Small and middle-sized welding shops need a six-axis arc welding robot that does the long, repeated seams on brackets and frames. Skilled welders are scarce, and hand welds vary. The robot stands on the shop floor beside a work table and feeds its own wire. An operator watches the weld pool through a small camera near the torch. The robot works two shifts amid spatter, fume and grinding dust. It is a middle-priced machine: buyers compare prices, but a stopped cell costs them more than a slightly dearer arm.

The controller and the welding source exist and stand apart. The controller gives each motor 200 V three-phase power, with 90 V for brakes and 5 V for position encoders. If power fails, the arm must hold its load in any pose. Welding current must never pass through the arm. The wire spool and the feeder must travel with the robot.

| Target or limit | Value |
|---|---|
| Yearly volume | 2,000 |
| Payload at the tool face, torch and camera included | 6 kg |
| Tool moment about the wrist's bending axis | at least 8.5 N m |
| Reach, base axis to wrist centre | 1,373 mm |
| Wrist centre's height over the floor, 1 m out | 0.2 to 1.35 m |
| Speed, three main axes / three wrist axes | at least 130 / 350 °/s |
| Base swing | at least ±150° |
| Wrist travel with torch fitted: forearm roll, bend, tool roll | ±170°, ±120°, ±300° |
| Repeatability | ±0.1 mm |
| Mass of all that is bolted to the floor, with feeder and full spool | at most 250 kg |
| Bolted footprint | at most 450 × 450 mm |
| Protection | IP54; forearm and wrist IP67 |
| Tool face | ISO 9409-1-40-4-M6 |
| Wire | EN ISO 544 S300 spool, 15 kg |
| Torch | air-cooled, 350 A |

# The design

**Loads and layout**

1. **Size the arm from its reach.** The shoulder (J2) sits 150 mm ahead of the base axis (J1). The lower arm is 600 mm long. The forearm is 615 mm long and runs 100 mm above the elbow (J3). Stretched out, that gives 150 + 600 + √(615² + 100²) = 1,373 mm. The shoulder is 450 mm above the foot. With the foot on the floor, the wrist centre 1 m out would rise to 1.33 m, just short of the target. A 200 mm stand lifts that to 1.53 m.

2. **The shoulder sets the drives.** I estimate 7.7 kg for the lower arm, 31 kg from elbow to wrist and 8.5 kg for the feeder with its bracket. The payload's centre lies about 0.15 m beyond the wrist's. At full stretch J2 holds 9.81 × (7.7 × 0.30 + 31 × 0.85 + 8.5 × 0.70 + 6 × 1.37) ≈ 420 N m. Its drive is rated at 505 N m, so a spring balancer would add parts without need. J3 holds about 140 N m in its worst pose, against 167.

3. **Put the spool behind the turret and the feeder on the elbow.** A feeder near the torch keeps the torch cable short. A 16 kg spool there too would add 16 × 9.81 × 0.70 = 110 N m at J2 and take it past its rating. On the turret the spool loads only J1, which lifts nothing.

4. **Put each motor near its joint.** A J3 motor at the shoulder with a parallel link would take 3.8 kg off the elbow. That saves only 22 N m at J2, and the link would limit how far the arm folds. Wrist motors behind the elbow would need concentric shafts, which would fill the cable way. The J6 motor instead lies from 45 mm ahead of the J5 axis to 35 mm behind it, so it hardly loads J5.

**Six drives**

5. **Use cycloidal reducers at J1 to J3, spur gears at J4 and J5, and a strain wave gear at J6.** All six motors are bought servos with a brake and an absolute encoder.

| Axis | Reduction | Speed, °/s | Motor speed / limit, rpm | Torque, rated / peak, N m |
|---|---|---|---|---|
| J1 | 128.8 | 150 | 3,220 / 4,000 | 400 / 1,200 |
| J2 | 149 | 160 | 3,973 / 4,000 | 505 / 1,200 |
| J3 | 141 | 170 | 3,995 / 5,000 | 167 / 412 |
| J4 | 67.8 | 400 | 4,518 / 5,000 | 25 / 50 |
| J5 | 64.4 | 400 | 4,292 / 5,000 | 20 / 32 |
| J6 | 50 | 520 | 4,333 / 5,000 | 10 / 16 |

   The amplifiers hold the wrist motors below their full torque to spare gears and bearings.

6. **Keep the middle of J1 open.** A motor on the axis would block the cables. It stands 90 mm to one side and drives a hollow 96-tooth gear, and a pipe of 48 mm bore takes the 21 mm harness through the reducer.

7. **Take the play out of the wrist gears.** Backlash at J4 and J5 would show at the wire tip. Their last wheels are split, and springs turn the thin half against the pinion's idle flank. At J5 six springs of 127 N at 27 mm give 20.6 N m. Load and wrist weight take 10.9 N m of this, and acceleration about 8. The price is tooth load: at peak, (32 + 20.6) / 0.038 = 1,384 N on 8.5 mm of module 1, with a tooth form factor of 3.3, gives about 540 MPa. That is high even for case-hardened 16MnCr5, and leaves out the notch at the tooth root. Before release, root and flank life must be worked out for the real duty, and the gears widened if they fall short. A life test must follow.

8. **Pin the J2 and J3 pinions into the motor shafts.** At J2 a hardened 4 mm cross pin is all that joins the brake to the arm. It carries 1,200 / 149 = 8.1 N m. Over the 10 mm shank that is 805 N on each shear plane, or 64 MPa.

**Structure and stops**

9. **Use iron where it stands still and aluminium where it moves.** The base is cast iron. Turret, arm, elbow, forearm and wrist are A356, heat treated to T6 at the foundry. An iron lower arm would weigh 13 kg more.

10. **Spread the bolt load on aluminium.** Six M12 at 44 mm radius hold the lower arm to its reducer. At 40 kN each and a friction of 0.15 they carry 1,580 N m, against the 1,200 N m peak. Under a bare 18 mm head that is 360 MPa, twice the casting's yield of about 180. A 24 mm washer brings it to 129 MPa.

11. **Let a cheap part take the overrun.** A 20 mm hardened dog in the turret meets a steel post at 127 mm radius, just past ±170°. The post takes 1,200 / 0.127 = 9.4 kN from the drive. It bends in a harder overrun, and is then replaced. J2 and J3 stop on polyurethane sleeves. J4 to J6 have no hard stops and rely on the controller.

**Cables, current and dirt**

12. **Run the wrist cables inside.** A 10 mm branch passes the hollow J4 spindle, which has a 33 mm bore. It has about 350 mm of free length to take ±190° of twist. The J6 lead passes a hollow pivot and coils round the J5 axis like a clock spring.

13. **Insulate at both ends.** The tool insulator is laminate, and no screw joins its two sides. The feeder is live, so a 5 mm laminate plate and four bushes separate it from its bracket.

14. **Seal each grease bath.** Joints have O-rings or gaskets. Lip seals close the J1 pipe and the turning joints from J4 to J6. Gear case and wrist close metal to metal with the gasket in a rebate, so squeezed rubber can't loosen their screws. The J5 gear cover clamps its thin gasket between the faces.

**Making 2,000 a year**

- Base, turret, lower arm, J4 gear case and forearm: sand cast. Patterns cost little, even for large or cored shapes. They need draft, and 3 mm of stock on machined faces.
- Elbow casing, wrist housing and both forearm covers: gravity die cast. The volume pays for steel moulds.
- Gears and shafts: 16MnCr5, turned, hobbed, case hardened and ground.
- Pivot, J6 hub and tool flange: C45, turned and ground on their seats.
- Sheet brackets: S235, laser cut and bent to an inside radius of one thickness. Stop plates, post and spool arm are S355.
- Flat gaskets: die cut. The boot behind the J4 spindle is moulded.
- Bought: motors, reducers, bearings, seals, screws, connectors, feeder, torch and camera.

**Assembly and service**

1. Weld the stand and bolt on the base. Fit the J1 reducer with its cable pipe, then the hollow gear and turret.
2. Fit the J2 reducer, the spool arm and the J2 motor, then the lower arm. Its dowels are pressed in on the bench, so no press force goes through a reducer.
3. Add the elbow with its J3 reducer, then the J3 motor and the J4 gearbox with the forearm.
4. Thread the harness with its contact modules loose, close the clips, and fit the J1 and J4 motors.
5. Fit the wrist, the J5 gears and cover, and the J6 unit. Plug in, grease, and record the zeros.
6. Add feeder, spool, torch and camera.

For service, each gear bath from J1 to J5 has a nipple and a drain. Four C cells behind a cap on the base keep the encoder counts.

**Verdict on the brief**

- Volume: the processes suit 2,000 a year. Price: not costed.
- Payload 6 kg: met by the static sums above; the masses are still to be weighed.
- Tool moment: met, 9.8 N m allowed against 8.5. The torch outfit comes close to that, and must be weighed with its cable. If it is over, its block and brackets must be made lighter.
- Reach 1,373 mm: met. Height: met, up to 1.53 m against 1.35, and down to 0.2 m, where the wrist centre is √(0.85² + 0.45²) = 0.96 m from the shoulder, within its 1.22 m.
- Speeds: met, 150 °/s at the slowest main axis against 130, and 400 °/s at the slowest wrist axes against 350.
- Base swing: met by the arm, ±170° against ±150°. The slack of the supply lines to the floor is to be tested.
- Wrist travel: missed with the torch fitted. The bare arm gives ±190°, ±140° and ±360°, but the loose torch lines allow less. Longer lines would wind round the wrist at ±300°, so full travel needs a wider hollow forearm and a hollow wrist with the lines inside, and new J4, J5 and J6 drives to suit. The model doesn't have these: it still has the narrower forearm, the wrist and the J4 to J6 drives described above. Will the buyer pay for that, or which angles do the seams need?
- Repeatability: to be tested.
- Mass: met by estimate, 211 kg against 250. Footprint: met, 400 × 400 mm against 450 × 450.
- IP54 and IP67: to be tested.
- Holding without power: to be tested. The J2 brake must hold 420 / 149 = 2.8 N m at the motor.
- Tool face, spool, torch and supply: met, with four M6 on a 40 mm circle, an S300 spool of 15 kg, an air-cooled 350 A torch, and 200 V motors with 90 V brakes and 5 V encoders. Insulation: to be tested with the torch and camera leads fitted.
- Camera: aimed at the wire tip; its view through arc and fume is to be tested.
- Life in two shifts: not shown. The lives of bearings, reducers and twisting cables must be worked out for that duty.

The spool's surroundings are still open. Behind the turret it costs travel. With it on, the controller must stop J2 at −50° instead of −90°, as even at −60° the J4 motor would touch the spool on a straight arm. It must stop J3 at 85° against the lower arm instead of 145°, or the elbow can swing the feeder into the spool. The folded wrist can meet the turret below −75°, and with J2 at 123° the forearm can meet the stand's floor plate. Only the controller's limits guard all these, and keep the torch off the arm. With J2 and J3 both far back, the loose supply lines can still brush the spool. They need a guide, which isn't in the model yet.

A hard blow could throw the 15 kg spool to the floor, and a mechanical guard against that is missing. Before release the J2 and J3 stop plates must reach further round and catch arm and elbow before they meet the spool. Their shape and screws are still to be worked out: a longer J2 plate would take 1,200 / 0.133 = 9.0 kN at its rear end, and the nearest of its four screws 13 kN. The model doesn't have this change yet: its shorter plates let J2 swing back to −90° and J3 to 145°.

design.py (build123d, millimetres) builds the pieces and their assembly, and ends with product, the parts list, where each made piece names the folder of its shop programs. Its other words: bodies: what moves as one, the first standing still; joins: how the copies of a body hold; joints: a tree, each at 0 in the pose drawn; couples: gears, screws, belts and cables; cables: drawn only; order: each copy with the way it comes from, and how far; show: about six seconds of the product at work; stands: false if it is held, hung or bolted down; mounted: what a wall, door or bench holds; yearly: how many are made in a year; spec: the ratings, loads, sizes and flows of such a product; drives: what moves each axis; tools: tool points with their payload; harnesses: wires and cables with their ends, holds and runs, cut to length; tolerances: datums, sizes and fits that matter, by piece. Part 1 of 5:

FILE: design.py
"""Six-axis arc welding robot, 6 kg payload and 1373 mm reach, on its stand, with wire feeder, spool, torch and weld camera.

Each link has its own frame: X forward, Y to the robot's left, Z up, with the lower arm upright and the forearm level.
"""

import functools
import math
from bisect import bisect
from itertools import accumulate
from types import SimpleNamespace as Sizes

from build123d import *


def polar(radius, angle, centre=(0, 0)):
    return (centre[0] + radius * math.cos(math.radians(angle)), centre[1] + radius * math.sin(math.radians(angle)))


def ring(radius, count, start=0, centre=(0, 0)):
    return [polar(radius, start + 360 * k / count, centre) for k in range(count)]


def grid(us, vs):
    return [(u, v) for u in us for v in vs]


def heading(a, b):
    return math.degrees(math.atan2(b[1] - a[1], b[0] - a[0]))


def rounded(*corners):
    """An outline is a list of circles (u, v, r) that a belt runs round anticlockwise, r < 0 in a hollow. This gives it for a polygon with corner radii."""
    if sum(a[0] * b[1] - a[1] * b[0] for a, b in zip(corners, corners[1:] + corners[:1])) < 0:
        corners = corners[::-1]
    circles = []
    for k, (u, v, r) in enumerate(corners):
        way_in, way_out = heading(corners[k - 1], (u, v)), heading((u, v), corners[(k + 1) % len(corners)])
        turn = (way_out - way_in + 180) % 360 - 180
        r = math.copysign(r, turn)
        circles.append((*polar(r / math.cos(math.radians(turn / 2)), way_in + turn / 2 + 90, (u, v)), r))
    return circles


def oblong(u0, u1, v0, v1, r=0):
    return rounded((u0, v0, r), (u1, v0, r), (u1, v1, r), (u0, v1, r))


def square(side, r=0, centre=(0, 0)):
    return oblong(centre[0] - side / 2, centre[0] + side / 2, centre[1] - side / 2, centre[1] + side / 2, r)


def octagon(across, flat, r):
    a, f = across / 2, flat / 2
    return rounded(*[(u, v, r) for u, v in ((a, -f), (a, f), (f, a), (-f, a), (-a, f), (-a, -f), (-f, -a), (f, -a))])


def disc(d, centre=(0, 0)):
    return [(*centre, d / 2)]


def centres(stage):
    """A spur stage is (module, pinion, wheel)."""
    return stage[0] * (stage[1] + stage[2]) / 2


# ---------------------------------------------------------------- axes
SHOULDER = (150, 450)  # J2, forward of J1 and above the foot
LOWER_ARM, ELBOW_RISE, FOREARM, WRIST = 600, 100, 615, 100
POSE = {"J1": 0, "J2": 5, "J3": -27, "J4": 0, "J5": -9, "J6": 0}
RANGE = {"J1": (-170, 170), "J2": (-90, 160), "J3": (-170, 145), "J4": (-190, 190), "J5": (-140, 140), "J6": (-360, 360)}

# ---------------------------------------------------------------- shop standards
PITCH = {3: 0.5, 4: 0.7, 5: 0.8, 6: 1, 8: 1.25, 10: 1.5, 12: 1.75, 16: 2}
CLEAR = {3: 3.4, 4: 4.5, 5: 5.5, 6: 6.6, 8: 9, 10: 11, 12: 13.5, 16: 18}
HEAD = {3: 5.5, 4: 7, 5: 8.5, 6: 10, 8: 13, 10: 16, 12: 18, 16: 24}
HEX_KEY = {3: 2.5, 4: 3, 5: 4, 6: 5, 8: 6, 10: 8, 12: 10, 16: 14}
# Washers are captive on their screws: plain ones in wells and on upright faces, bonded seals where grease or spray reaches a screw. Thread, length, and the washer's diameter and thickness:
WASHER_SCREWS = {"Turret bolt": (10, 50, 20, 2), "Shoulder bolt": (12, 35, 24, 2.5), "Elbow bolt": (10, 30, 20, 2), "Insulator screw": (6, 14, 12, 1.6), "Feeder screw": (8, 30, 16, 1.6),
                 "Camera screw": (5, 14, 10, 1)}
SEALING_SCREWS = {"J5 clamp screw": (4, 12, 7, 1), "J5 motor screw": (5, 12, 9, 1), "J5 wheel screw": (5, 25, 9, 1), "Drain screw": (6, 8, 11, 1)}
STOCK = 3  # on the machined faces of castings
DRAFT = 1.2
LEAD_IN = 0.5
EDGE_BREAK = 0.3  # cut edges that a hand meets are chamfered this much, or tumbled, or filed where the cutter can't follow; they are drawn square
REAM = (0.2, 0.7)  # the drill before a reamer is this much thinner and deeper
SLIP = 0.05  # a pilot is this much under its bore
CLOSE = 0.02  # and this much where it centres a motor, a trunnion or the strain wave gear
DOWEL_PLAY, DOWEL_POSITION = 0.03, 0.03  # a dowel's hole is this much wide in the piece that comes off, and lies in a zone of this diameter
DOWEL_SLOT = 1  # a carrier takes its dowel in a radial slot, this much longer than wide: the pilot centres, the dowel sets the angle only
TIGHT = 0.03  # a pressed shaft is this much over its bore
SNUG = 0.01  # a bearing's seat or a cross pin's hole is this much tight; the small journals and the wrist's trunnions half of it
SLIDING = 0.01  # the other ring of a layshaft's bearing is this much loose, and goes home by hand
BONDED = 0.02  # a seat is this much loose where the ring slides in and is set with retaining compound
CLAMPED = 0.2  # a bearing ring that is clamped stands this much proud of its seat; rings come up to 0.12 narrow
BACKLASH, MOTOR_BACKLASH = 0.04, 0.1  # of a mesh, in modules; a motor's also takes its spigot's play, a second set-up and the growth in hardening
SHEET, PANEL_SHEET, HEAVY_SHEET = 3, 4, 5
CLINCH = {4: (5.4, 7.9), 5: (6.4, 8.7)}  # self-clinching nuts: hole, body
GASKET_SHEET, GASKET = 0.5, 0.4  # as cut, as squeezed
REBATE_SHEET, REBATE = 1, 0.8  # joints that carry load or heat close metal to metal, with the gasket in a rebate

# ---------------------------------------------------------------- stand and base
STAND, STAND_PLATE = 200, 16  # height
FLOOR_PLATE, ANCHORS = 400, grid((-175, 175), (-175, 175))
TOP_PLATE, COLUMN, COLUMN_WALL, COLUMN_CORNER = 380, 300, 6, 12
FOOT_BOLTS, FOOT_SEAT, FOOT_PADS = grid((-125, 125), (-125, 125)), 16, grid((-121, 121), (-114, 114))
FOOT, FOOT_RELIEF, FOOT_TOP = oblong(-160.5, 153, -147, 147, 14), 6, 18
BASE_TOP, BASE_DECK, BASE_WALL, BASE_REAR = 216, 28, 18, -155
DRUM = [(0, 0, 143), (-102, 116, -10), (-142, 86, 20), (-142, -86, 20), (-102, -116, -10)]
BASE_ROOM, BASE_TOOLING_HOLES = [*DRUM[:2], (-128, 72, 34), (-128, -72, 34), DRUM[-1]], ring(92, 6, 30)
LABEL_SEATS, LABEL_FLOOR = (-106.5, -73.5), 131.5
PANEL, PANEL_SCREWS = oblong(-98, 98, 14, 212, 8), grid((-78, 78), (26, 202))
SOCKETS = {"power": Sizes(at=(-38, 143), span=103), "signal": Sizes(at=(-38, 67), span=83)}  # housings of size 16B and 10B: screws 103 x 32 and 83 x 32
BATTERY, BATTERY_SCREWS, CAP_SCREWS = (50, 110), grid((-22, 22), (-66, 66)), [(0, -63), (0, 63)]
AIR_PORT, BASE_BRACKET_SCREWS = (-62, 105), [(-30, 105), (-12, 105)]
J1_STOP, STOP_DOG, DOG_LENGTH, DOG_SEAT = 127, 20, 50, 30  # radius of the stop, and the dog's diameter, length and pressed length
POST, POST_HEIGHT, POST_SCREWS = 20, 60, [(-J1_STOP, -30), (-J1_STOP, 30)]  # the post is square
PIPE, PIPE_BORE, PIPE_FLANGE, PIPE_SCREWS = 55, 48, 88, ring(38.5, 4, 45)
J1_OUTLET, OUTLET_BORE, BASE_DRAIN_SEAT = (-14, 64), 8, 139.5  # the J1 reducer drains through its carrier, between the two O-rings
BASE_DRAIN, DRAIN_PLUG = (J1_OUTLET[0], BASE_TOP - BASE_DECK / 2), Sizes(d=10, pitch=1, length=8)  # DIN 906
BASE_CLIP_Z, BASE_EARTH, EARTH_SEAT = 105, (-45, 198), BASE_REAR + 12

# ---------------------------------------------------------------- servo motors and cycloidal reducers, insides
LARGE = Sizes(side=130, flat=54, circle=145, screw=8, flange=10, spigot=110, pilot=5, body=150, plate=10, length=192, cap=90,
              shaft=16, collar=6, reach=58, stud=10, stud_length=12, key=(5, 25, 24), bearing=(20, 47, 14), brake=(22, 48), stator=(54, 130), power=130, brake_amps=0.25)
MEDIUM = Sizes(side=90, flat=35, circle=100, screw=6, flange=7, spigot=80, pilot=5, body=128, plate=7, length=160, cap=76,
               shaft=10, collar=6, reach=23, stud=5, stud_length=9, key=(3, 10, 14), bearing=(15, 32, 9), brake=(15, 38), stator=(43, 114), power=108, brake_amps=0.12)
SMALL = Sizes(side=60, flat=25, circle=70, screw=5, flange=5, spigot=46, pilot=3, body=80, plate=3, length=98, cap=50,
              shaft=9, collar=15, reach=30, stud=0, key=(3, 8, 20), bearing=(12, 24, 6), brake=(11, 26), stator=(29, 70), power=66, brake_amps=0.07)
SHORT = Sizes(**{**vars(SMALL), **dict(body=62, length=80, shaft=8, collar=5, reach=16, key=None, brake=(11, 23), stator=(26, 52), power=45)})
RV1 = Sizes(od=222, length=62, step=3, barrel=222, spigot=190, carrier=160, race=180, wide=14, bore=65, stage=(1.25, 60, 36), pins=52,
            bolt=12, bolts=[polar(60, a + s) for a in (60, 180, 300) for s in (-18, 18)],
            screw=10, screws=[polar(102, s * a) for a in (40, 68, 112, 140) for s in (1, -1)])
RV2 = Sizes(od=190, length=52, step=22, barrel=158, spigot=160, carrier=124, race=146, wide=11, bore=36, stage=(0.75, 20, 74), pins=40, nose=16, shank=10, cross_pin=4, cross_pin_length=20, dowel=10, dowel_at=(52, 0),
            bolt=12, bolts=[polar(44, a + s) for a in (60, 180, 300) for s in (-18, 18)], screw=8, screws=ring(87, 12, 0))
RV3 = Sizes(od=145, length=42, step=23, barrel=118, spigot=120, carrier=90, race=108, wide=9, bore=20, stage=(0.6, 18, 63), pins=40, nose=12, shank=8, cross_pin=3, cross_pin_length=14, dowel=8, dowel_at=(37, 0),
            bolt=10, bolts=[polar(32, a + s) for a in (60, 180, 300) for s in (-20, 20)], screw=6, screws=ring(65.5, 12, 15))
RV_PILOT, RV_PLANET = 4, 7
SHANK, CROSS_PIN = 20, 5  # the input pinions of J2 and J3 reach this far into the motor's shaft, and are pinned this far from its end
WAVE = Sizes(od=60, wide=6.5, pitch=43.2, depth=21.4, boss=27.2, floor=3.6, hub=18.8, bore=11, screws=ring(27, 12, 0), output=ring(9.5, 6), dowels=ring(10.75, 2, 90), dowel=3)

# ---------------------------------------------------------------- spur stages
J1_STAGE, FIRST_STAGE, SECOND_STAGE, J4_STAGE, J5_STAGE = (1.5, 24, 96), (1, 20, 72), (1, 19, 76), (1.5, 17, 80), (1, 17, 76)
JOURNAL, WHEEL_SEAT = 8, 12
FIRST_BEARING, SECOND_BEARING = (JOURNAL, 16, 5), (JOURNAL, 22, 7)  # 688 and 608
CENTRE_BEARING, WRIST_BEARING = (65, 85, 10), (40, 52, 7)  # 6813 and 6808
# The last wheels of J4 and J5 are split. Springs of 127 N turn the thin scissor wheel against the pinion's idle flank with 23 and 20.6 N m.
# At J5 the permitted load and the wrist's weight take 10.9 N m of that, and reaching full speed in 0.2 s with the permitted inertia 8 more.
J4_SCISSOR = Sizes(stage=J4_STAGE, wide=10, thin=3.3, step=77, hub=86, gap=8, springs=46, angles=range(0, 360, 90), setting=polar(46, 45))
J5_SCISSOR = Sizes(stage=J5_STAGE, wide=8.5, thin=3.8, step=42, hub=46, gap=4.5, springs=27, angles=range(0, 360, 60), setting=polar(32.5, 30))
SCISSOR_PIN, SPRING_POCKET, SETTING_PIN = 5, (7, 26), 3
SCISSOR_SPRING = Sizes(wire=1.3, outer=6.5, active_coils=7, free_length=18.3, fitted_length=14)
SPRING_SEAT = (SPRING_POCKET[0] - SPRING_POCKET[1] - math.sqrt(SPRING_POCKET[0] ** 2 - SCISSOR_SPRING.outer ** 2)) / 2

# ---------------------------------------------------------------- turret
DECK_UNDER, DECK_TOP, J1_SEAT, DECK_SIDE = BASE_TOP + RV1.length, 324, 360, -156
DECK = [(0, 0, 116), (-54, -142, 16), (54, -142, 16), (62, -82, 34)]
J1_MOTOR = (0, -centres(J1_STAGE))
CENTRE_GEAR_Z, CENTRE_GEAR_SCREWS, TURRET_BOLT_SEAT = 302, ring(41, 6), 307
UPRIGHT = [(*SHOULDER, 103), (62, 300, 14), (160, 298, 14)]
UPRIGHT_POCKET = [(*SHOULDER, 90), (92, 345, 14), (128, 326, 14), (158, 326, 14)]
RIM_EDGE = rounded((-8, 580, 0), (-8, 385, 220), (-40, 270, 0), (80, 270, 0), (80, 580, 0))
J2_SEAT, J2_FACE = 26, 52
J2_PORTS = [polar(72, a, SHOULDER) for a in (90, 0, 180)]
J2_STOP_SCREWS = [polar(113, a, SHOULDER) for a in (262, 248, 234, 220)]
SPOOL_BEAM = Sizes(wide=40, high=30, wall=4, corner=6, level=343, rear=-385, front=28)  # EN 10210 hollow section
TURRET_BRACKET_SCREWS, SPOOL_ARM_SCREWS = [(-55, 44), (-31, 44)], grid((-44, -16, 12), [SPOOL_BEAM.level])
DECK_CHILLS, PEDESTAL_CHILLS = [polar(98, a) for a in (45, 135, 240, 300)], grid((-45, 45), [343])  # under the bolt ring, and on the pedestal's end away from its riser
PEDESTAL_HOLES = [(-36, 350), (36, 350)]  # for the user's cable clamps
J1_INLET, J1_INLET_SEAT, J1_VENT, J1_VENT_SEAT = (0, 308), -128, (0, 291), -114
WET_WELLS, WELL_CAP = [p for p in RV1.screws if math.dist(p, J1_MOTOR) < LARGE.spigot / 2], (24, 7)  # bolt wells that open into the grease under the motor
GUARD_SEAT, GUARD_SCREWS = 320, [(83, -89), (101, -51)]
STOP_PLATE, BUFFER_L = 16, 18
J2_STOP, J3_STOP = Sizes(buffer=32, pin=16, length=60, screw=10), Sizes(buffer=25, pin=12, length=50, screw=8)  # polyurethane sleeves on hardened pins

# ---------------------------------------------------------------- lower arm
ARM = [(0, 0, 96), (360, 225, -300), (360, 470, -300), (0, LOWER_ARM, 76), (-360, 470, -300), (-360, 225, -300)]
ARM_INNER, ARM_HUB, ARM_SEAT, ARM_BOLT_SEAT, ARM_PARTING, ARM_OUTER = 72, 84, 104, 119, 126, 134
ARM_POCKETS = [[(0, 184, 37), (0, 284, 6)], [(0, 358, 6), (35, 484, 12), (34, 502, 12), (0, 514, -21), (-34, 502, 12), (-35, 484, 12)],
               [(46, 238, 6), (46, 416, 6), (15, 321, 8)], [(-46, 238, 6), (-15, 321, 8), (-46, 416, 6)]]
ARM_CROSSING, ARM_JUNCTIONS = (0, 321), grid((-45, 45), [435])  # where the ribs meet each other and the side walls
J2_BUFFERS, J3_BUFFER = [(-30, 130), (30, 130)], (0, LOWER_ARM - 88)
HUB_O_RING = 42
ARM_PLATE_SCREWS, ARM_PLATE_SEAT, ARM_PLATE_RISE, ARM_CLIPS = grid((-14, 14), (140, 470)), 132, 24, (200, 410, 305)

# ---------------------------------------------------------------- elbow and J4
J3_SEAT, J3_FACE, ELBOW_PARTING = 40, 62, 42
WEB = [(0, -88, 14), (29, -89, -14), (0, 0, 79), (92, 20, 12), (90, 140, 14), (-61, 92, 18), (-58, -64, 14), (-38, -97, -24)]
GUSSET = [(44, -56, 6), (99, -11, 6), (96, 24, 6), (50, 20, 6)]
WEB_CHILLS, PLATE_CHILL = [(0, -76), (-54, -58)], (-124, 160)  # the ends of web and plate that lie farthest from the riser
J3_PORTS, J3_STOP_SCREWS = [(0, -53), (53, 0)], [polar(86, 102.5), polar(103, 102.5)]
J4_SEAT, J4_SPLIT, J4_FLOOR, J4_FRONT, GEAR_CASE_TOP = 88, 102, 137, 158, 95
GEAR_CASE = rounded((80, -93, 37), (80, 98, 37), (-144, 98, 30), (-144, -52, 30), (-104, -93, 30))
GEAR_CASE_SCREWS = [(62, 46), (56, -56), (-22, 80), (-4, -81), (-126, 78), (-110, -70)]
GEAR_CASE_RISERS, GEAR_CASE_CHILL = [((-36, 42), 100), ((48, -62), 80)], (-104, -70)  # over the top wall and the lower left corner; under the lower right one
J4_MOTOR = (-92, 26)
J4_FIRST = polar(centres(FIRST_STAGE), 265, J4_MOTOR)
_span = math.hypot(*J4_FIRST)
J4_SECOND = polar(centres(J4_STAGE), heading((0, 0), J4_FIRST)
                  + math.degrees(math.acos((_span ** 2 + centres(J4_STAGE) ** 2 - centres(SECOND_STAGE) ** 2) / (2 * _span * centres(J4_STAGE)))))
J4_ROOMS = [((0, 0), 128), (J4_SECOND, 82), (J4_FIRST, 78), (J4_MOTOR, 60)]
J4_BATH, BATH_LAND = [(*centre, d / 2) for centre, d in reversed(J4_ROOMS)], 3
SIDE_HOLES, SIDE_SEAT, SIDE_FLAT = [(95, ELBOW_RISE + z) for z in (-40, 0, 40)], -141, oblong(66, 118, -50, 50, 9)
J4_MOTOR_SCREWS, J4_PORTS = ring(MEDIUM.circle / 2, 4, 45, J4_MOTOR)[:3], [(-92, 42), (-57, -72)]
RETAINER_SCREWS, FOREARM_SCREWS, J4_BORE = ring(55.5, 8, 15), ring(27.5, 6), 33
ELBOW_BRACKET_SCREWS, FEEDER_PLATE_SCREWS = [(-56, 94), (14, 94)], grid((116, 140), (-90, -10))
J4_AXIS = (0, ELBOW_RISE)
TOOLING_HOLES = [(0, -88), (68, 62), (68, 128)]
GEAR_CASE_DOWELS = [(34, -76), (-70, 82)]
J4_CABLE_WAY = 44

# ---------------------------------------------------------------- forearm and J5
NOSE_X, TUBE_X, FORK_ROOT, FORK_GAP, FORK_BOSS = 150, 160, 513, 46, 41
SEAL_SLEEVE, FOREARM_SEAL = (70, 80, 10.5), (80, 95, 5)
FORK_BEVEL, FOREARM_HOLES, FOREARM_HOLE_SEAT = 34.5, [(402, -20), (402, 20)], -69
TUBE_ROWS = [(TUBE_X, -48, 48, 48, 2), (290, -48, 48, 48, 2), (340, -48, 57, 48, 2.3), (385, -58, 68, 47, 4.2), (430, -70, 68, 46, 6), (475, -70, 66, 49, 6), (520, -68, 64, 44, 6)]  # x, y0, y1, half height, fullness
TUBE_WALL = 7
# Risers stand on the nose and on both ends of each cheek; chills lie under the cable window's lower rail.
FOREARM_RISERS = [((NOSE_X + 6, 0, 43), 48), ((420, -56, 45), 55), ((655, -60, 44), 52), ((386, 62, 48), 40), ((FOREARM, 58, 44), 52)]
FOREARM_CHILLS = [(415, 60, -49), (465, 58, -51), (560, 62, -47)]
RAMP, RAMP_HALF = rounded((290, -17, 6), (393, -71, 10), (424, -71, 6), (424, 0, 6), (290, 0, 6)), 41  # rises from the tube to the gear cover
GEAR_FACE, GEAR_FLOOR, J5_SEAT, PIVOT_FLOOR, CABLE_FLOOR, CABLE_FACE = -76, -56, -41, 54, 59, 72
GEAR_SIDE = rounded((412, -44, 8), (463, -53, 150), (597, -53, 150), (668, -42, 16), (670, 0, 150), (668, 42, 16), (597, 53, 150), (463, 53, 150), (412, 44, 8), (410, 0, 150))
CABLE_SIDE = [(386, -34, 14), (490, -12, 40), (FOREARM, 0, 44), (490, 12, 40), (386, 34, 14), (400, 0, 30)]
J5_SECOND = (FOREARM - centres(J5_STAGE), 0)
J5_FIRST = (J5_SECOND[0] - centres(SECOND_STAGE), 0)
J5_MOTOR = (J5_FIRST[0] - centres(FIRST_STAGE), 0)
GEAR_ROOM = [(442, -20, 13), (*J5_FIRST, 40), (FOREARM, 0, 40), (*J5_FIRST, 40), (442, 20, 13), (448, 0, 20)]
CABLE_ROOM = [(403, -21.5, 11), (497, -21.5, 11), (577, -58.5, -30), (FOREARM, 0, 36), (577, 58.5, -30), (497, 21.5, 11), (403, 21.5, 11)]
GEAR_COVER_SCREWS = [*grid((465, 530, 595), (-46.3, 46.3)), (652, -31), (652, 31), (420, 0)]
CABLE_COVER_SCREWS, J5_PORTS = [(386, -38), (386, 38), (577, -40), (577, 40)], [(437, 0), (648, 0)]
GEAR_COVER, CABLE_COVER = 10, 10
SPONGE_SHEET, SPONGE_REBATE, SPONGE_LAND = 3, 2, 5  # the cable cover's gasket: as cut, as squeezed, and its width
J5_CLAMP_SCREWS, FOREARM_CEILING = [(382, -10), (382, 6)], 38
J5_WHEEL_SCREWS, J5_WHEEL_SEAT = ring(13, 6), -57.5
WRIST_SEAL, WRIST_SEAL_SEAT, MOTOR_GASKET = (40, 47, 4), 42.5, 53
PIVOT_PILOT, PIVOT_BORE, PIVOT_BUSH, PIVOT_SCREWS, PIVOT_SCREW_SEAT = 24, 20, (38, 46), ring(15, 6), 53
PIVOT_SHIM = (47, 51.8, 0.5)  # under the left bearing's outer ring; picked at a dry fit to leave the wrist no end play
J4_SPAN, J5_SPAN = J4_FLOOR - J4_SPLIT, GEAR_FLOOR - GEAR_FACE + GASKET
GEAR_COVER_DOWELS = [(497, 46), (563, -46.3)]

# ---------------------------------------------------------------- wrist and J6
WRIST_HALF, WRIST_FRONT, WRIST_FLANGE, WRIST_PILOT, J6_SEAT = 40, 57, 88, 80, 45
WRIST_SCREWS, J6_RING_SCREWS = grid((-35.5, 35.5), (-35.5, 35.5)), ring(37.5, 8, 22.5)
SPLINE_X, ADAPTER_FRONT, J6_BEARING_X, J6_RING_X, J6_OD = 61, 65, 78, 86, 86
WAVE_SET_SCREW, WRIST_DOWEL = (0, 8.6), (28.5, 39.5)
SEAL_RING = 8
J6_SHIM = (50.1, 55, 0.5)  # picked by the width of the bearing's inner ring, which hub and flange then nip by 0.01 to 0.02
TOOL_SCREWS, TOOL_DOWEL, TOOL_RECESS, TOOL_SPIGOT, TOOL_PILOT = ring(20, 4, 45), (0, 20), 25, 50, 6.5  # ISO 9409-1-40-4-M6

# ---------------------------------------------------------------- welding equipment
INSULATOR, SENSOR_END = 14, 76
SENSOR_SCREWS, BRACKET_SCREWS = ring(30, 4), grid((-10, 10), (-10, 10))
TORCH_BRACKET = rounded((SENSOR_END, -22, 2), (90, -22, 6), (90, 22, 9), (112, 42, 20), (140, 76, 12), (140, 92, 2), (80, 92, 2), (78, 74, 9), (50, 64, 14), (50, 30, 10), (SENSOR_END, 30, 7))
BRACKET_THICK, BRACKET_END, TORCH_ANGLE = 36, (110, 92), 41
BLOCK, BLOCK_TOP, BLOCK_UNDER, BARREL, TORCH_TIP, WIRE_TIP = 60, 46, -70, 25, -180, -192
BLOCK_SCREWS, TORCH_SET_SCREWS = [(20, -10), (-20, 10)], [(BLOCK / 2, 25), (BLOCK / 2, -50)]
CAMERA_BLOCK, CAMERA_BLOCK_END, CAMERA_BLOCK_SCREWS = oblong(-30, 10, -52, 2, 5), 104, [(-10, -8), (-10, -42)]
CAMERA_RANGE, CAMERA_TILT, CAMERA_PLATE_SCREWS = 209, 44, [(72, -25), (92, -25)]
CAMERA_AT = polar(CAMERA_RANGE, 90 - CAMERA_TILT, (BLOCK / 2, WIRE_TIP))  # its axis runs through the wire's tip
CAMERA_SWING = 5  # each way in a slot: it turns 10 degrees about its lower screw
CAMERA_SOCKETS, CAMERA_PLUG, CAMERA_LEAD = [(-14, 0), (10, 0)], 36, 6
CAMERA_CLIP, CAMERA_CLIP_TURN = (-2, 306), 230  # holds both leads on the earthed feeder bracket
C_MOUNT, C_MOUNT_PITCH = 25.4, 0.794  # the lens thread, 1"-32 UN
CAMERA_SCREWS = [polar(s, 90 - CAMERA_TILT, CAMERA_AT) for s in (-14, 14)]
FEEDER_PLATE, FEEDER_FACE, FEEDER_SCREWS = 5, 161, grid((-100, -52), (250, 280))
FEEDER_SIDES, FEEDER_SPAN, FEEDER_INSULATOR, FEEDER_BUSH = (-125, 13), (212, 318), 5, (12, 20, 3)  # insulation
FEEDER_LEG = FEEDER_FACE + FEEDER_INSULATOR + FEEDER_PLATE
SPOOL_AT, SPOOL_D, SPOOL_WIDE, SPOOL_BORE, SPOOL_PIN = (-310, 486), 300, 100, 50.5, polar(44.5, 22.5)  # EN ISO 544 S300
SPOOL_ARM, SPINDLE, SPINDLE_FLANGE, FELT, HUB, HUB_FACE, HUB_STEP, HUB_NUT = 10, 25, (64, 5), 3, 50, 14, 81, 14
BRAKE_SPRING = Sizes(wire=2, outer=22, active_coils=4, free_length=32, fitted_length=20)  # 60 N, for about 7 N of pull on the wire
SPINDLE_END = HUB_STEP + 3 + BRAKE_SPRING.fitted_length
CONDUIT_X, CONDUIT_AT = -430, (J2_FACE - HUB_FACE - SPOOL_WIDE / 2, 354)  # the wire leaves the spool's underside rearward
CONDUIT_SCREWS = [(CONDUIT_X + 24, CONDUIT_AT[1] + z) for z in (-10, 10)]
TORCH_BLOCK = square(BLOCK, 8, (0, BLOCK / 2))
FEEDER_GEAR, FEEDER_MOTOR, FEEDER_HEAD = (72, 222), (80, 316), 12
GUN_LENGTH, GUN_PIN, GUN_COLLAR, GUN_END, TORCH_CABLE = 200, 16, 14, 33, 32
HEAD_SCREWS, VALVE_SCREWS = [(40, 270), (136, 270)], [(118, 224), (130, 250)]
VALVE_X, GAS_IN, GAS_OUT, PURGE_OUT, BARB, GAS_WAY = (110, 156), (38, 237), (26, 227), (50, 247), 22, 4  # passages
WELD_SOCKET, CONTROL_SOCKET, COIL_SOCKET = (-20, 262), (-44, 262), (145, 246)

# ---------------------------------------------------------------- harness, clips and plugs
TRUNK, TURRET_TRUNK, ARM_TRUNK, WRIST_TRUNK, LEAD = 21, 16, 17, 10, 5  # the harness across, over its sleeve
TURRET_LEG, TURRET_CLIP, DECK_CLIP, LOOP_CLIP = 20, (-14, 430), (-52, 72), (-40, 170)
ELBOW_CLIP, BRANCH_CLIP, SPINDLE_CLIP, ELBOW_AIR_PORT = (-42, 198), (-38, 132), 30, (-8, 160)
FOREARM_CLIP, LEAD_CLIP, BUSH_EYE = (382, 14, -4), (561, -24), polar(6, 115)
EE_SOCKET = (24, 162)  # the end effector's socket
PLUG = {23: (30, 38, 48), 17: (21, 17, 30)}  # thread: nut, height of the outlet, its length
CELL_D, CELL_L = 26, 50
CLIP_SPACER = 30
BOOT = Sizes(start=SPINDLE_CLIP + 7, shoulder=J4_SEAT - 6, neck=8, plug=8, wall=3, flange=50, mouth=34, squeeze=1, lead_in=1.5)


# ================================================================ features
def top(z): return Plane((0, 0, z), (1, 0, 0), (0, 0, 1))
def under(z): return Plane((0, 0, z), (1, 0, 0), (0, 0, -1))
def left(y): return Plane((0, y, 0), (1, 0, 0), (0, 1, 0))
def right(y): return Plane((0, y, 0), (1, 0, 0), (0, -1, 0))
def front(x): return Plane((x, 0, 0), (0, 1, 0), (1, 0, 0))
def rear(x): return Plane((x, 0, 0), (0, 1, 0), (-1, 0, 0))


def spot(plane, point, height=0):
    """A point of a plane by the piece's own two coordinates, whichever way the plane faces."""
    return plane.from_local_coords((point[0], point[1] * math.copysign(1, sum(plane.y_dir)), height))


def on(plane, point=(0, 0), turn=0):
    """The place on a plane at that point, z along its normal, x turned from the first coordinate toward the second."""
    return Plane(spot(plane, point), spot(plane, polar(1, turn, point)) - spot(plane, point), plane.z_dir).location


def belt(circles):
    """For each circle of an outline: where the belt runs on, its middle, and where it runs off."""
    pairs = zip(circles, circles[1:] + circles[:1])
    normals = [heading(a, b) - math.degrees(math.acos((a[2] - b[2]) / math.dist(a[:2], b[:2]))) for a, b in pairs]
    arcs = []
    for k, (u, v, r) in enumerate(circles):
        sweep = (normals[k] - normals[k - 1]) % 360 - 360 * (r < 0)
        arcs.append([polar(r, normals[k - 1] + sweep * f, (u, v)) for f in (0, 0.5, 1)])
    return arcs


def sketch(plane, circles, grow=0):
    circles = grown(circles, grow)
    if len(circles) == 1:
        return Face(Wire.make_circle(circles[0][2], Plane(on(plane, circles[0][:2], 7))))
    arcs, edges = [[spot(plane, p) for p in arc] for arc in belt(circles)], []
    for arc, following in zip(arcs, arcs[1:] + arcs[:1]):
        if (arc[0] - arc[2]).length > 1e-6:
            edges.append(Edge.make_three_point_arc(*arc))
        edges.append(Edge.make_line(arc[2], following[0]))
    return Face(Wire(edges))


def prism(plane, circles, height, mode=Mode.ADD):
    extrude(sketch(plane, circles), amount=height, dir=plane.z_dir, mode=mode)


def rods(plane, points, d, height, mode=Mode.ADD):
    extrude([sketch(plane, disc(d, p)) for p in points], amount=height, dir=plane.z_dir, mode=mode)


def pad(plane, circles, height, edge=0, draft=DRAFT, grow=0, mode=Mode.ADD):
    """A drafted boss that stands on a plane, its far edge rounded."""
    body = Solid.make_loft([sketch(plane, circles, grow).outer_wire(), sketch(plane.offset(height), circles, grow - height * math.tan(math.radians(draft))).outer_wire()], ruled=True)
    add(body.fillet(edge, body.faces().sort_by(Axis(plane.origin, plane.z_dir))[-1].edges()) if edge else body, mode=mode)


def parted(plane, circles, above, below, edges=(0, 0), draft=DRAFT, mode=Mode.ADD):
    """A body drafted both ways from a parting plane."""
    with BuildPart(mode=Mode.PRIVATE) as body:
        pad(plane, circles, above, edges[0], draft)
        pad(Plane(plane.origin, plane.x_dir, -plane.z_dir), circles, below, edges[1], draft)
    add(body.part, mode=mode)


def blend(body, radius, where=lambda point: True):
    """Fillets the sharp inside corners of a casting."""
    normals = {}
    for face in body.faces():
        for edge in face.edges():
            normals.setdefault(edge, []).append(face.normal_at(edge @ 0.5))
    fillet([edge for edge, n in normals.items() if where(edge @ 0.5) and n[0].dot(n[-1]) < 0.95 and body.part.is_inside(edge @ 0.5 + (n[0] - n[-1]) * 0.05)], radius)


def spun(profile, places=(Location(),), mode=Mode.ADD):
    """Bodies of revolution from (diameter, z) corners."""
    body = Solid.revolve(Face(Wire.make_polygon([(d / 2, 0, z) for d, z in profile])), 360, Axis.Z)
    add([place * body for place in places], mode=mode)


def section(x, y0, y1, high, power):
    """The outline across X at x: an ellipse at power 2, nearly square at 6, drafted from z = 0."""
    y, half, edges = (y0 + y1) / 2, (y1 - y0) / 2, []
    for side in (high, -high):
        lean, turns = math.tan(math.radians(DRAFT)) * high * min(power - 2, 1.3), [k * math.pi / 400 for k in range(401)]
        rise = [abs(math.sin(t)) ** (2 / power) if 0 < k < 400 else 0 for k, t in enumerate(turns)]
        fine = [Vector(x, y + (half - lean * r) * math.copysign(abs(math.cos(t)) ** (2 / power), math.cos(t)), side * r) for t, r in zip(turns, rise)]
        run = [0, *accumulate((b - a).length for a, b in zip(fine, fine[1:]))]
        spots = [(bisect(run, s := run[-1] * k / 16) - 1, s) for k in range(1, 16)]
        points = [fine[0], *(fine[i] + (fine[i + 1] - fine[i]) * ((s - run[i]) / (run[i + 1] - run[i])) for i, s in spots), fine[-1]]
        ways = [Vector(0, -lean, way * side).normalized() * (run[-1] / 16) for way in (1, -1)]
        edges.append(Edge.make_spline(points, ways, parameters=list(range(17)), scale=False))
    return Wire(edges)


def flowing(rows, x0, x1, wall=0, count=19):
    """A smooth body along X through rows that it never overshoots; with a wall, the room inside it."""
    rates = [[(v - u) / (b[0] - a[0]) for u, v in zip(a, b)] for a, b in zip(rows, rows[1:])]
    slopes = [rates[0], *([2 * p * q / (p + q) if p * q > 0 else 0 for p, q in zip(a, b)] for a, b in zip(rates, rates[1:])), rates[-1]]
    wires = []
    for i in range(count):
        x = x0 + (x1 - x0) * i / (count - 1)
        k = min(bisect([r[0] for r in rows], x), len(rows) - 1) - 1
        h = rows[k + 1][0] - rows[k][0]
        t = (x - rows[k][0]) / h
        _, y0, y1, high, power = [(1 + 2 * t) * (1 - t) ** 2 * a + t * (1 - t) ** 2 * h * p + t * t * (3 - 2 * t) * b + t * t * (t - 1) * h * q for a, b, p, q in zip(rows[k], rows[k + 1], slopes[k], slopes[k + 1])]
        wires.append(section(x, y0 + wall, y1 - wall, high - wall, power))
    return Solid.make_loft(wires)


MACHINED = []  # the machined features of the piece in hand, which its programs are written from


def noted(kind, plane=None, **sizes):
    MACHINED.append(Sizes(kind=kind, plane=plane, **sizes))


def face_off(plane, name):
    """Faces off all that stands above a plane."""
    prism(plane, square(2000), 30, Mode.SUBTRACT)
    noted("face", plane, name=name)


def pocket(plane, circles, height, name):
    """A milled pocket or seat whose floor is the plane."""
    prism(plane, circles, height, Mode.SUBTRACT)
    noted("pocket", plane, circles=circles, height=height, name=name)


def bore(plane, points, d, depth, name, fit=True):
    """A bore down from a plane; one that fits has a lead-in."""
    mouth = [(d, -LEAD_IN), (d + 2 * LEAD_IN, 0)] if fit else [(d, 0)]
    spun([(0, -depth), (d, -depth), *mouth, (0, 0)], [on(plane, p) for p in points], Mode.SUBTRACT)
    noted("bore", plane, points=points, d=d, depth=depth, fit=fit, name=name)


def drill(plane, points, d, depth, ream=False):
    core, drilled = (round(d - REAM[0], 1), depth + REAM[1]) if ream else (d, depth)
    spun([(0, -drilled - 0.18 * core), (core, -drilled), *[(core, -depth), (d, -depth)] * ream, (d, 0), (0, 0)], [on(plane, p) for p in points], Mode.SUBTRACT)
    noted("ream" if ream else "drill", plane, points=points, d=d, depth=depth)


def jig_ream(plane, points, d, depth):
    """A hole that is reamed on the drill press, down to the drill's 118 degree point."""
    core = round(d - REAM[0], 1)
    spun([(0, -depth - 0.3 * core), (core, -depth), (d, -depth), (d, 0), (0, 0)], [on(plane, p) for p in points], Mode.SUBTRACT)
    noted("ream", plane, points=points, d=d, depth=depth)


def spotface(plane, points, d, height):
    """A flat seat or counterbore whose floor is the plane."""
    rods(plane, points, d, height, Mode.SUBTRACT)
    noted("spotface", plane, points=points, d=d, height=height)


def countersink(plane, points, d):
    spun([(0, -d / 2), (d, 0), (0, 0)], [on(plane, p) for p in points], Mode.SUBTRACT)
    noted("countersink", plane, points=points, d=d)


def tap(plane, points, d, depth, drilled=None, fine=None):
    core, drilled = d - (fine or PITCH[d]), drilled or depth + 2 * PITCH[d]
    spun([(0, -drilled - 0.18 * core), (core, -drilled), (core, -depth), (d, -depth), (d, 0), (0, 0)], [on(plane, p) for p in points], Mode.SUBTRACT)
    noted("tap", plane, points=points, d=d, depth=depth, drilled=drilled, fine=fine)


def clinch_holes(plane, points, d):
    rods(plane.offset(-SHEET), points, CLINCH[d][0], SHEET, Mode.SUBTRACT)
    noted("clinch", plane, points=points, d=CLINCH[d][0], depth=SHEET + 1)


def stepped(start, steps, edge, inside):
    """The corners of a row of (diameter, end) steps, with each outer corner chamfered."""
    way, points = (-1 if inside else 1), []
    for k, (d, end) in enumerate(steps):
        for z, into, other in ((start, 1, k - 1), (end, -1, k + 1)):
            drop = way * (d - steps[other][0]) if 0 <= other < len(steps) else 99
            c = min(edge, drop / 4) if d else 0
            points += [(d - way * 2 * c, z), (d, z + into * c)][::into] if c >= 0.2 else [(d, z)]
        start = end
    return points


def turned(outside, inside=0, start=0, edge=LEAD_IN):
    """A turned body along z: steps of (diameter, end) outside and inside, or one bore."""
    inside = inside if isinstance(inside, list) else [(inside, outside[-1][1])]
    outer, inner = stepped(start, outside, edge, False), stepped(start, inside, edge, True)
    spun(outer + inner[::-1])
    noted("turn", outer=outer, inner=inner)


def groove(d, root, z, width):
    spun([(root, z), (d + 1, z), (d + 1, z + width), (root, z + width)], mode=Mode.SUBTRACT)
    noted("groove", d=d, root=root, z=z, width=width)


def tip(module, count):
    return module * (count + 2)


def thinning(stage):
    """Half the backlash of a stage comes off each of its gears."""
    return stage[0] * (MOTOR_BACKLASH if stage in (J1_STAGE, FIRST_STAGE) else BACKLASH) / 2


def teeth(stage, count, z0, z1):
    """Cuts 20 degree involute teeth into a blank; one tooth stands on +x."""
    module = stage[0]
    pitch, angle = module * count / 2, math.radians(20)
    base, root, outer = pitch * math.cos(angle), pitch - 1.25 * module, pitch + 1.1 * module
    involute = lambda a: math.tan(a) - a
    half = lambda r: math.degrees((math.pi * module / 2 - thinning(stage)) / (2 * pitch) + involute(angle) - involute(math.acos(min(base / r, 1))))
    low = max(base, root)
    edges = []
    for at in [360 * k / count for k in range(count)]:
        up, down, following = [[(*polar(r, a + side * half(r)), z0) for r in (root, low, (low + outer) / 2, outer)] for a, side in ((at, -1), (at, 1), (at + 360 / count, -1))]
        edges += [Edge.make_line(*up[:2])] if low > root else []
        edges += [Edge.make_three_point_arc(*up[1:]), Edge.make_line(up[3], down[3]), Edge.make_three_point_arc(*down[:0:-1])]
        edges += [Edge.make_line(*down[1::-1])] if low > root else []
        edges += [Edge.make_line(down[0], following[0])]
    extrude(Face(Wire.make_circle(outer + module, top(z0)), [Wire(edges)]), amount=z1 - z0, dir=(0, 0, 1), mode=Mode.SUBTRACT, clean=False)
    noted("teeth", module=module, count=count, thinning=thinning(stage), z0=z0, z1=z1)


def keyway(motor, z0, z1):
    """DIN 6885 keyway through a hub, on +x."""
    width = motor.key[0]
    reach = motor.shaft / 2 + {3: 1.4, 5: 2.3}[width]
    prism(top(z0), oblong(0, reach, -width / 2, width / 2), z1 - z0, Mode.SUBTRACT)
    noted("keyway", width=width, reach=reach, z0=z0, z1=z1)


def blank(circles, thickness, *windows):
    """A flat piece cut from sheet, with its windows and holes."""
    prism(top(0), circles, thickness)
    if windows:
        extrude([sketch(top(0), w) for w in windows], amount=thickness, dir=(0, 0, 1), mode=Mode.SUBTRACT)
    noted("blank", circles=circles, thickness=thickness, windows=windows)


def holes(points, d):
    return [disc(d, p) for p in points]


def strip(plane, path, width, thickness=SHEET):
    """A strip bent square along a middle line, with an inside radius of one thickness; it runs from the plane along its normal."""
    sides = []
    for side in (1, -1):
        row = []
        for k, point in enumerate(path):
            ways = [heading(path[i], path[i + 1]) for i in (k - 1, k) if 0 <= i < len(path) - 1]
            for way in ways:
                point = polar(side * thickness / 2, way + 90, point)
            turn = (ways[-1] - ways[0] + 180) % 360 - 180
            row.append((*point, 0 if len(ways) == 1 else thickness * (1 if turn * side > 0 else 2)))
        sides += row[::side]
    prism(plane, rounded(*sides), width)
    noted("strip", plane, path=path, width=width, thickness=thickness)


def motor_screws(motor, centre=(0, 0)):
    return ring(motor.circle / 2, 4, 45, centre)


def motor_seat(plane, centre, motor, screws, throat, depth):
    """Spigot bore with room for an O-ring, throat and screw holes."""
    bore(plane, [centre], motor.spigot, motor.pilot + 2.5, "motor spigot")
    bore(plane.offset(-motor.pilot - 2.5), [centre], throat, depth - motor.pilot - 2.5, "shaft throat", fit=False)
    tap(plane, screws, motor.screw, 1.5 * motor.screw)


def shaft_bearings(plane, points, play=0, fits=(SLIDING, SLIDING)):
    """Seats for the bearings of a first and a second shaft, relieved under the inner ring."""
    for centre, (_, outer, wide), fit in zip(points, (FIRST_BEARING, SECOND_BEARING), fits):
        bore(plane, [centre], outer + fit, wide + play, "shaft bearing")
        bore(plane.offset(-wide - play), [centre], outer - 2, 0.5, "bearing relief", fit=False)


def tangents(scissor, along):
    """A point in each spring pocket of a split wheel, so far along it."""
    return [polar(along, a + 90, polar(scissor.springs, a)) for a in scissor.angles]


def scissor_pins(scissor):
    return tangents(scissor, SPRING_SEAT + SCISSOR_SPRING.fitted_length + SCISSOR_PIN / 2)


def spring_pockets(plane, scissor):
    """The springs go in slack; a pin through the setting holes keeps them wound up until the pinion is in mesh."""
    wide, long = SPRING_POCKET
    for ends in zip(tangents(scissor, (wide - long) / 2), tangents(scissor, (long - wide) / 2)):
        pocket(plane.offset(-wide), [(*end, wide / 2) for end in ends], wide, "spring pocket")
    drill(plane, [scissor.setting], SETTING_PIN, scissor.wide + 1)


def stop_screws(points, stop):
    """The heads are sunk, as the arm passes over them."""
    drill(under(0), points, CLEAR[stop.screw], STOP_PLATE + 1)
    spotface(under(stop.screw), points, HEAD[stop.screw] + 1, stop.screw)


def socket_screws(socket):
    return grid((-socket.span / 2, socket.span / 2), (-16, 16))


def panel_taps():
    return [p for s in SOCKETS.values() for p in shifted(socket_screws(s), s.at)] + shifted(BATTERY_SCREWS, BATTERY)


def shifted(points, by):
    return [(p[0] + by[0], p[1] + by[1], *p[2:]) for p in points]


def grown(circles, by):
    return [(u, v, r + by) for u, v, r in circles]


def clip_screw(d):
    """How far a cable clip's screw stands beside the bundle."""
    return d / 2 + 7


def clip_rise(d):
    """How far a cable clip holds the middle of the bundle off its seat."""
    return d / 2 + 2.3


# ================================================================ stand and base
def make_floor_plate():
    with BuildPart() as plate:
        blank(square(FLOOR_PLATE, 15), STAND_PLATE, square(220, 30), *holes(ANCHORS, CLEAR[16]))
    return plate.part


def make_stand_column():
    with BuildPart() as column:
        with BuildSketch():
            RectangleRounded(COLUMN, COLUMN, COLUMN_CORNER)
            RectangleRounded(COLUMN - 2 * COLUMN_WALL, COLUMN - 2 * COLUMN_WALL, COLUMN_CORNER - COLUMN_WALL, mode=Mode.SUBTRACT)
        extrude(amount=STAND - 2 * STAND_PLATE)
    return column.part

def make_top_plate():
    with BuildPart() as plate:
        blank(square(TOP_PLATE, 5), STAND_PLATE)
        tap(top(STAND_PLATE), FOOT_BOLTS, 16, STAND_PLATE + 4)
    return plate.part


def base_pattern():
    with BuildPart() as body:
        prism(top(FOOT_RELIEF), square(FLOOR_PLATE), FOOT_TOP - FOOT_RELIEF)
        pad(top(FOOT_RELIEF), DRUM, BASE_TOP + STOCK - FOOT_RELIEF, 7, draft=1.05)
        blend(body, 6)
        pad(top(FOOT_RELIEF), FOOT, 2 * BASE_TOP, draft=1.05, mode=Mode.INTERSECT)
        for centre in FOOT_PADS:
            pad(under(FOOT_RELIEF), square(62, 12, centre), FOOT_RELIEF + STOCK, draft=8)
    return body.part


def base_cores():
    with BuildPart() as core:
        pad(top(FOOT_RELIEF), BASE_ROOM, BASE_TOP - BASE_DECK - FOOT_RELIEF, 3, draft=1.05, grow=-BASE_WALL)
        pad(under(FOOT_RELIEF), BASE_ROOM, 40, draft=3, grow=-BASE_WALL)
    return [core.part]


def make_base():
    with BuildPart() as base:
        add(base_pattern())
        add(base_cores(), mode=Mode.SUBTRACT)
        face_off(under(0), "foot pads")
        drill(under(-STOCK), FOOT_BOLTS, CLEAR[16], FOOT_TOP + STOCK + 2)
        drill(top(BASE_TOP + STOCK), BASE_TOOLING_HOLES, 7, BASE_DECK + STOCK + 2)
        drill(top(BASE_TOP + STOCK), [J1_OUTLET], OUTLET_BORE, STOCK + BASE_DECK / 2)
        face_off(top(BASE_TOP), "reducer face")
        bore(top(BASE_TOP), [(0, 0)], PIPE_FLANGE, BASE_DECK + 1, "pipe pilot")
        tap(top(BASE_TOP), RV1.bolts, RV1.bolt, 20.7, 23.4)  # blind, so the grease stays in
        tap(top(BASE_TOP), POST_SCREWS, 10, 22)
        spotface(top(FOOT_SEAT), FOOT_BOLTS, 32, 8)
        face_off(rear(BASE_REAR), "panel face")
        pocket(rear(BASE_REAR + BASE_WALL), oblong(-82, 82, 38, 182, 12), BASE_WALL, "panel window")
        pocket(rear(EARTH_SEAT), shifted(oblong(-13, 13, -38, 11, 11), BASE_EARTH), EARTH_SEAT - BASE_REAR, "earth recess")
        tap(rear(EARTH_SEAT), [BASE_EARTH], 5, 10)
        tap(rear(BASE_REAR), PANEL_SCREWS, 8, 16)
        spotface(rear(BASE_REAR + 2), panel_taps()[:2], 10, 2)  # room for the tips of the power socket's outer screws
        pocket(top(BASE_TOP - 24), oblong(136, 160, -50, 50, 11), 24, "zero mark flat")
        tap(left(BASE_DRAIN_SEAT), [BASE_DRAIN], DRAIN_PLUG.d, 12, BASE_DRAIN_SEAT - J1_OUTLET[1] + OUTLET_BORE / 2 + 1, DRAIN_PLUG.pitch)
        for angle in LABEL_SEATS:
            pocket(Plane((*polar(LABEL_FLOOR, angle), 0), (*polar(1, angle + 90), 0), (*polar(1, angle), 0)), oblong(-35, 35, 136, 176, 12), 10.5, "label seat")
    return base.part


def make_stop_post():
    """Bears the drive's 9.5 kN. In an overrun it bends at 23 kN, takes up 200 J in 9 mm, and is then replaced."""
    foot, half = POST_SCREWS[1][1] + 16, POST / 2
    with BuildPart() as post:
        blank(rounded((-foot, 0, 1), (foot, 0, 1), (foot, POST, 3), (half, POST, 6), (half, POST_HEIGHT, 3), (-half, POST_HEIGHT, 3), (-half, POST, 6), (-foot, POST, 3)), POST)
        drill(left(POST), [(y, half) for _, y in POST_SCREWS], CLEAR[10], POST + 1)
    return post.part


def make_connector_panel():
    with BuildPart() as panel:
        blank(PANEL, PANEL_SHEET, *[shifted(oblong(8.5 - s.span / 2, s.span / 2 - 8.5, -18, 18, 2), s.at) for s in SOCKETS.values()], shifted(oblong(-28.5, 28.5, -57, 57, 2), BATTERY),
              disc(21, AIR_PORT), *holes(PANEL_SCREWS, CLEAR[8]), *holes(BASE_BRACKET_SCREWS, CLEAR[5]))
        tap(top(PANEL_SHEET), panel_taps(), 4, PANEL_SHEET + 2)
    return panel.part


def make_base_cable_bracket():
    leg = clip_rise(TRUNK)
    with BuildPart() as bracket:
        strip(top(BASE_CLIP_Z - 12), [(BASE_REAR + SHEET / 2, -40), (BASE_REAR + SHEET / 2, leg + SHEET / 2), (26, leg + SHEET / 2)], 24)
        clinch_holes(rear(BASE_REAR), BASE_BRACKET_SCREWS, 5)
        clinch_holes(left(leg + SHEET), [(clip_screw(TRUNK), BASE_CLIP_Z)], 5)
    return bracket.part


def make_cable_pipe():
    with BuildPart() as pipe:
        turned([(PIPE_FLANGE - SLIP, 0), (RV1.bore - SLIP, 14), (PIPE, 124)], PIPE_BORE, start=-4, edge=0.8)
        groove(RV1.bore, 60, 5, 4)
        drill(under(-4), PIPE_SCREWS, CLEAR[4], 5)
    return pipe.part


# ================================================================ turret
def make_centre_gear():
    module, _, count = J1_STAGE
    with BuildPart() as gear:
        turned([(62 - SLIP, 0), (tip(module, count), 11), (70, 13), (CENTRE_BEARING[0] + SNUG, 23)], 58, start=-2, edge=0.4)
        teeth(J1_STAGE, count, 0, 11)
        drill(top(11), CENTRE_GEAR_SCREWS, CLEAR[5], 12)
        spotface(top(5.5), CENTRE_GEAR_SCREWS, 9.5, 5.5)
    return gear.part


def make_j1_pinion():
    module, count, _ = J1_STAGE
    length = LARGE.reach - LARGE.collar
    with BuildPart() as pinion:
        turned([(28, length - 13), (tip(module, count), length)], LARGE.shaft)
        teeth(J1_STAGE, count, length - 13, length)
        keyway(LARGE, 0, length)
    return pinion.part


def turret_pattern():
    with BuildPart() as upright:
        parted(left(0), UPRIGHT, J2_FACE + STOCK, 45, (7, 0))
        prism(front(0), RIM_EDGE, 300, Mode.INTERSECT)
    with BuildPart() as body:
        parted(left(0), oblong(-140, 140, DECK_UNDER - 5, DECK_TOP, 8), 130, 170)
        prism(top(DECK_UNDER - 10), DECK, 70, Mode.INTERSECT)
        parted(left(0), oblong(-71, 71, 300, J1_SEAT + 5, 12), J2_FACE + STOCK, -DECK_SIDE, (5, 5))  # motor pedestal
        prism(front(-150), rounded((-175, 262, 0), (-116, 262, 0), (-122, 312, 20), (-175, 350, 0)), 300, Mode.SUBTRACT)
        blend(body, 4)
        parted(left(0), oblong(95, 146, DECK_UNDER - STOCK, 304, 6), 30, 30, (4, 4))  # boss for the stop dog
        pad(right(-100), oblong(-32, 32, 283, 326, 4), -100 - J1_INLET_SEAT + 2, 3)  # pad of the grease inlet
        parted(left(0), oblong(-142, -100, 304, 321, 5), 30, 30, (3, 3))  # lifting lug
        add(upright.part)
    return body.part


def turret_cores():
    with BuildPart() as bath:
        spun([(0, 235), (160, 235), (160, 306), (150, 311), (56, 311), (50, 316), (50, 395), (0, 395)])
        rods(top(292), [J1_MOTOR], 38, 56)
    with BuildPart() as recess:
        pad(left(-75), UPRIGHT_POCKET, 75 + J2_SEAT - STOCK, 5, grow=1.5)
    return [bath.part, recess.part]


def make_turret():
    with BuildPart() as turret:
        add(turret_pattern())
        add(turret_cores(), mode=Mode.SUBTRACT)
        face_off(under(DECK_UNDER), "J1 reducer face")
        bore(under(DECK_UNDER), [(0, 0)], RV1.spigot, RV_PILOT + 1.6, "J1 reducer spigot")
        bore(under(DECK_UNDER + RV_PILOT + 1.6), [(0, 0)], 168, 31.4, "gear bath", fit=False)
        bore(under(CENTRE_GEAR_Z + 13), [(0, 0)], CENTRE_BEARING[1] + BONDED, CENTRE_BEARING[2] + 0.3, "centre gear bearing")
        bore(under(CENTRE_GEAR_Z + 23.3), [(0, 0)], 72, 9.7, "pipe seal")
        drill(under(DECK_UNDER), RV1.screws, CLEAR[10], 38)
        bore(under(DECK_UNDER), [(J1_STOP, 0)], STOP_DOG - TIGHT, DOG_SEAT, "stop dog")
        pocket(top(J1_SEAT), rounded((-84, -170, 11), (84, -170, 11), (84, -23, 11), (16, -23, 1), (16, 68, 11), (-84, 68, 11)), 6, "J1 motor seat")
        bore(top(J1_SEAT + 6), [(0, 0)], 58, 32, "cable way", fit=False)
        motor_seat(top(J1_SEAT), J1_MOTOR, LARGE, motor_screws(LARGE, J1_MOTOR), 44, 72)
        tap(top(J1_SEAT), TURRET_BRACKET_SCREWS, 6, 11)
        spotface(top(TURRET_BOLT_SEAT), RV1.screws, 22, J1_SEAT - TURRET_BOLT_SEAT)
        bore(top(J1_SEAT - LARGE.pilot - 2.5), WET_WELLS, *WELL_CAP, "well cap")
        pocket(top(GUARD_SEAT), oblong(72, 135, -140, -34, 11), 8, "plug guard seat")
        tap(top(GUARD_SEAT), GUARD_SCREWS, 6, 11)
        drill(top(322), [(-130, 0)], 11, 20)
        pocket(left(J2_FACE), rounded((-90, 327, 11), (118, 327, 10), (118, 270, 11), (270, 270, 11), (270, 570, 11), (30, 570, 11), (30, 382, 1), (-90, 382, 11)), STOCK + 1, "J2 reducer face")
        bore(left(J2_FACE), [SHOULDER], RV2.spigot, RV_PILOT + 1.6, "J2 reducer spigot")
        bore(left(J2_FACE - RV_PILOT - 1.6), [SHOULDER], 132, 5, "planet room", fit=False)
        tap(left(J2_FACE), shifted(RV2.screws, SHOULDER) + SPOOL_ARM_SCREWS, 8, 17)
        tap(left(J2_FACE), J2_STOP_SCREWS, J2_STOP.screw, 21)
        pocket(right(J2_SEAT), disc(172, SHOULDER), STOCK + 3, "J2 motor seat")
        motor_seat(right(J2_SEAT), SHOULDER, LARGE, motor_screws(LARGE, SHOULDER), 60, 17)
        tap(right(J2_SEAT), J2_PORTS, 6, 10, 22)
        spotface(right(J1_INLET_SEAT), [J1_INLET], 14, 12)
        tap(right(J1_INLET_SEAT), [J1_INLET], 6, 10, 18)
        tap(right(DECK_SIDE), PEDESTAL_HOLES, 6, 10)
        spotface(rear(J1_VENT_SEAT), [J1_VENT], 14, 4)
        tap(rear(J1_VENT_SEAT), [J1_VENT], 6, 10, 32)
    return turret.part


def make_j2_stop_plate():
    """A crescent round the reducer; one of the arm's two buffers meets a horn just past each end of travel."""
    behind, ahead = [heading((0, 0), p) for p in J2_BUFFERS]
    margin = math.degrees(math.asin(J2_STOP.buffer / 2 / math.hypot(*J2_BUFFERS[0]))) + 1
    a0, a1 = behind - RANGE["J2"][0] + margin, ahead - RANGE["J2"][1] - margin + 360
    inner = [(*polar(101, a1 + (a0 - a1) * k / 3, SHOULDER), 60 if 0 < k < 3 else 3) for k in range(4)]
    outer = [(*polar(r, a, SHOULDER), c) for r, a, c in ((144, a0, 3), (144, a0 + 8, 6), (127, a0 + 20, 10), (129, a1 - 32, 60), (125, a1 - 15, 6), (144, a1 - 8, 6), (144, a1, 3))]
    with BuildPart() as plate:
        blank(rounded(*outer, *inner), STOP_PLATE)
        stop_screws(J2_STOP_SCREWS, J2_STOP)
    return plate.part


def make_j2_plug_guard():
    with BuildPart() as guard:
        strip(left(-124), [(74, GUARD_SEAT + SHEET / 2), (196, GUARD_SEAT + SHEET / 2), (196, 382)], 82)
        drill(top(GUARD_SEAT + SHEET), GUARD_SCREWS, CLEAR[6], SHEET + 1)
    return guard.part


def make_turret_cable_bracket():
    with BuildPart() as bracket:
        leg, shelf = TURRET_LEG + HEAVY_SHEET / 2, J1_SEAT + HEAVY_SHEET / 2
        strip(front(-68), [(leg, TURRET_CLIP[1] + 12), (leg, shelf), (200, shelf)], 46, HEAVY_SHEET)
        drill(top(J1_SEAT + HEAVY_SHEET), TURRET_BRACKET_SCREWS, CLEAR[6], HEAVY_SHEET + 1)
        tap(right(TURRET_LEG), [(TURRET_CLIP[0] - clip_screw(TRUNK), TURRET_CLIP[1])], 5, HEAVY_SHEET + 2)
        tap(under(J1_SEAT), [(LOOP_CLIP[0], LOOP_CLIP[1] + clip_screw(ARM_TRUNK)), (DECK_CLIP[0] + clip_screw(TURRET_TRUNK), DECK_CLIP[1])], 5, HEAVY_SHEET + 2)
    return bracket.part


# ================================================================ lower arm
def lower_arm_pattern():
    side = rounded((ARM_HUB - STOCK, -120, 0), (ARM_HUB - STOCK, 98, 4), (ARM_INNER - 2, 108, 6), (ARM_INNER - 2, 220, 300), (ARM_HUB - STOCK, 335, 300), (ARM_HUB - STOCK, 700, 0), (150, 700, 0), (150, -120, 0))
    with BuildPart() as body:
        parted(left(ARM_PARTING), ARM, ARM_OUTER - ARM_PARTING, 60, (7, 0))
        prism(front(-120), side, 240, Mode.INTERSECT)
        for outline in ARM_POCKETS:
            pad(left(ARM_INNER - 3), outline, ARM_PARTING - ARM_INNER + 2.5, 4, draft=1.5, mode=Mode.SUBTRACT)
        for centre, reducer in (((0, 0), RV2), ((0, LOWER_ARM), RV3)):
            pad(left(ARM_INNER), disc(reducer.barrel - 2, centre), ARM_SEAT - STOCK - 1 - ARM_INNER, 4, draft=2, mode=Mode.SUBTRACT)
    return body.part
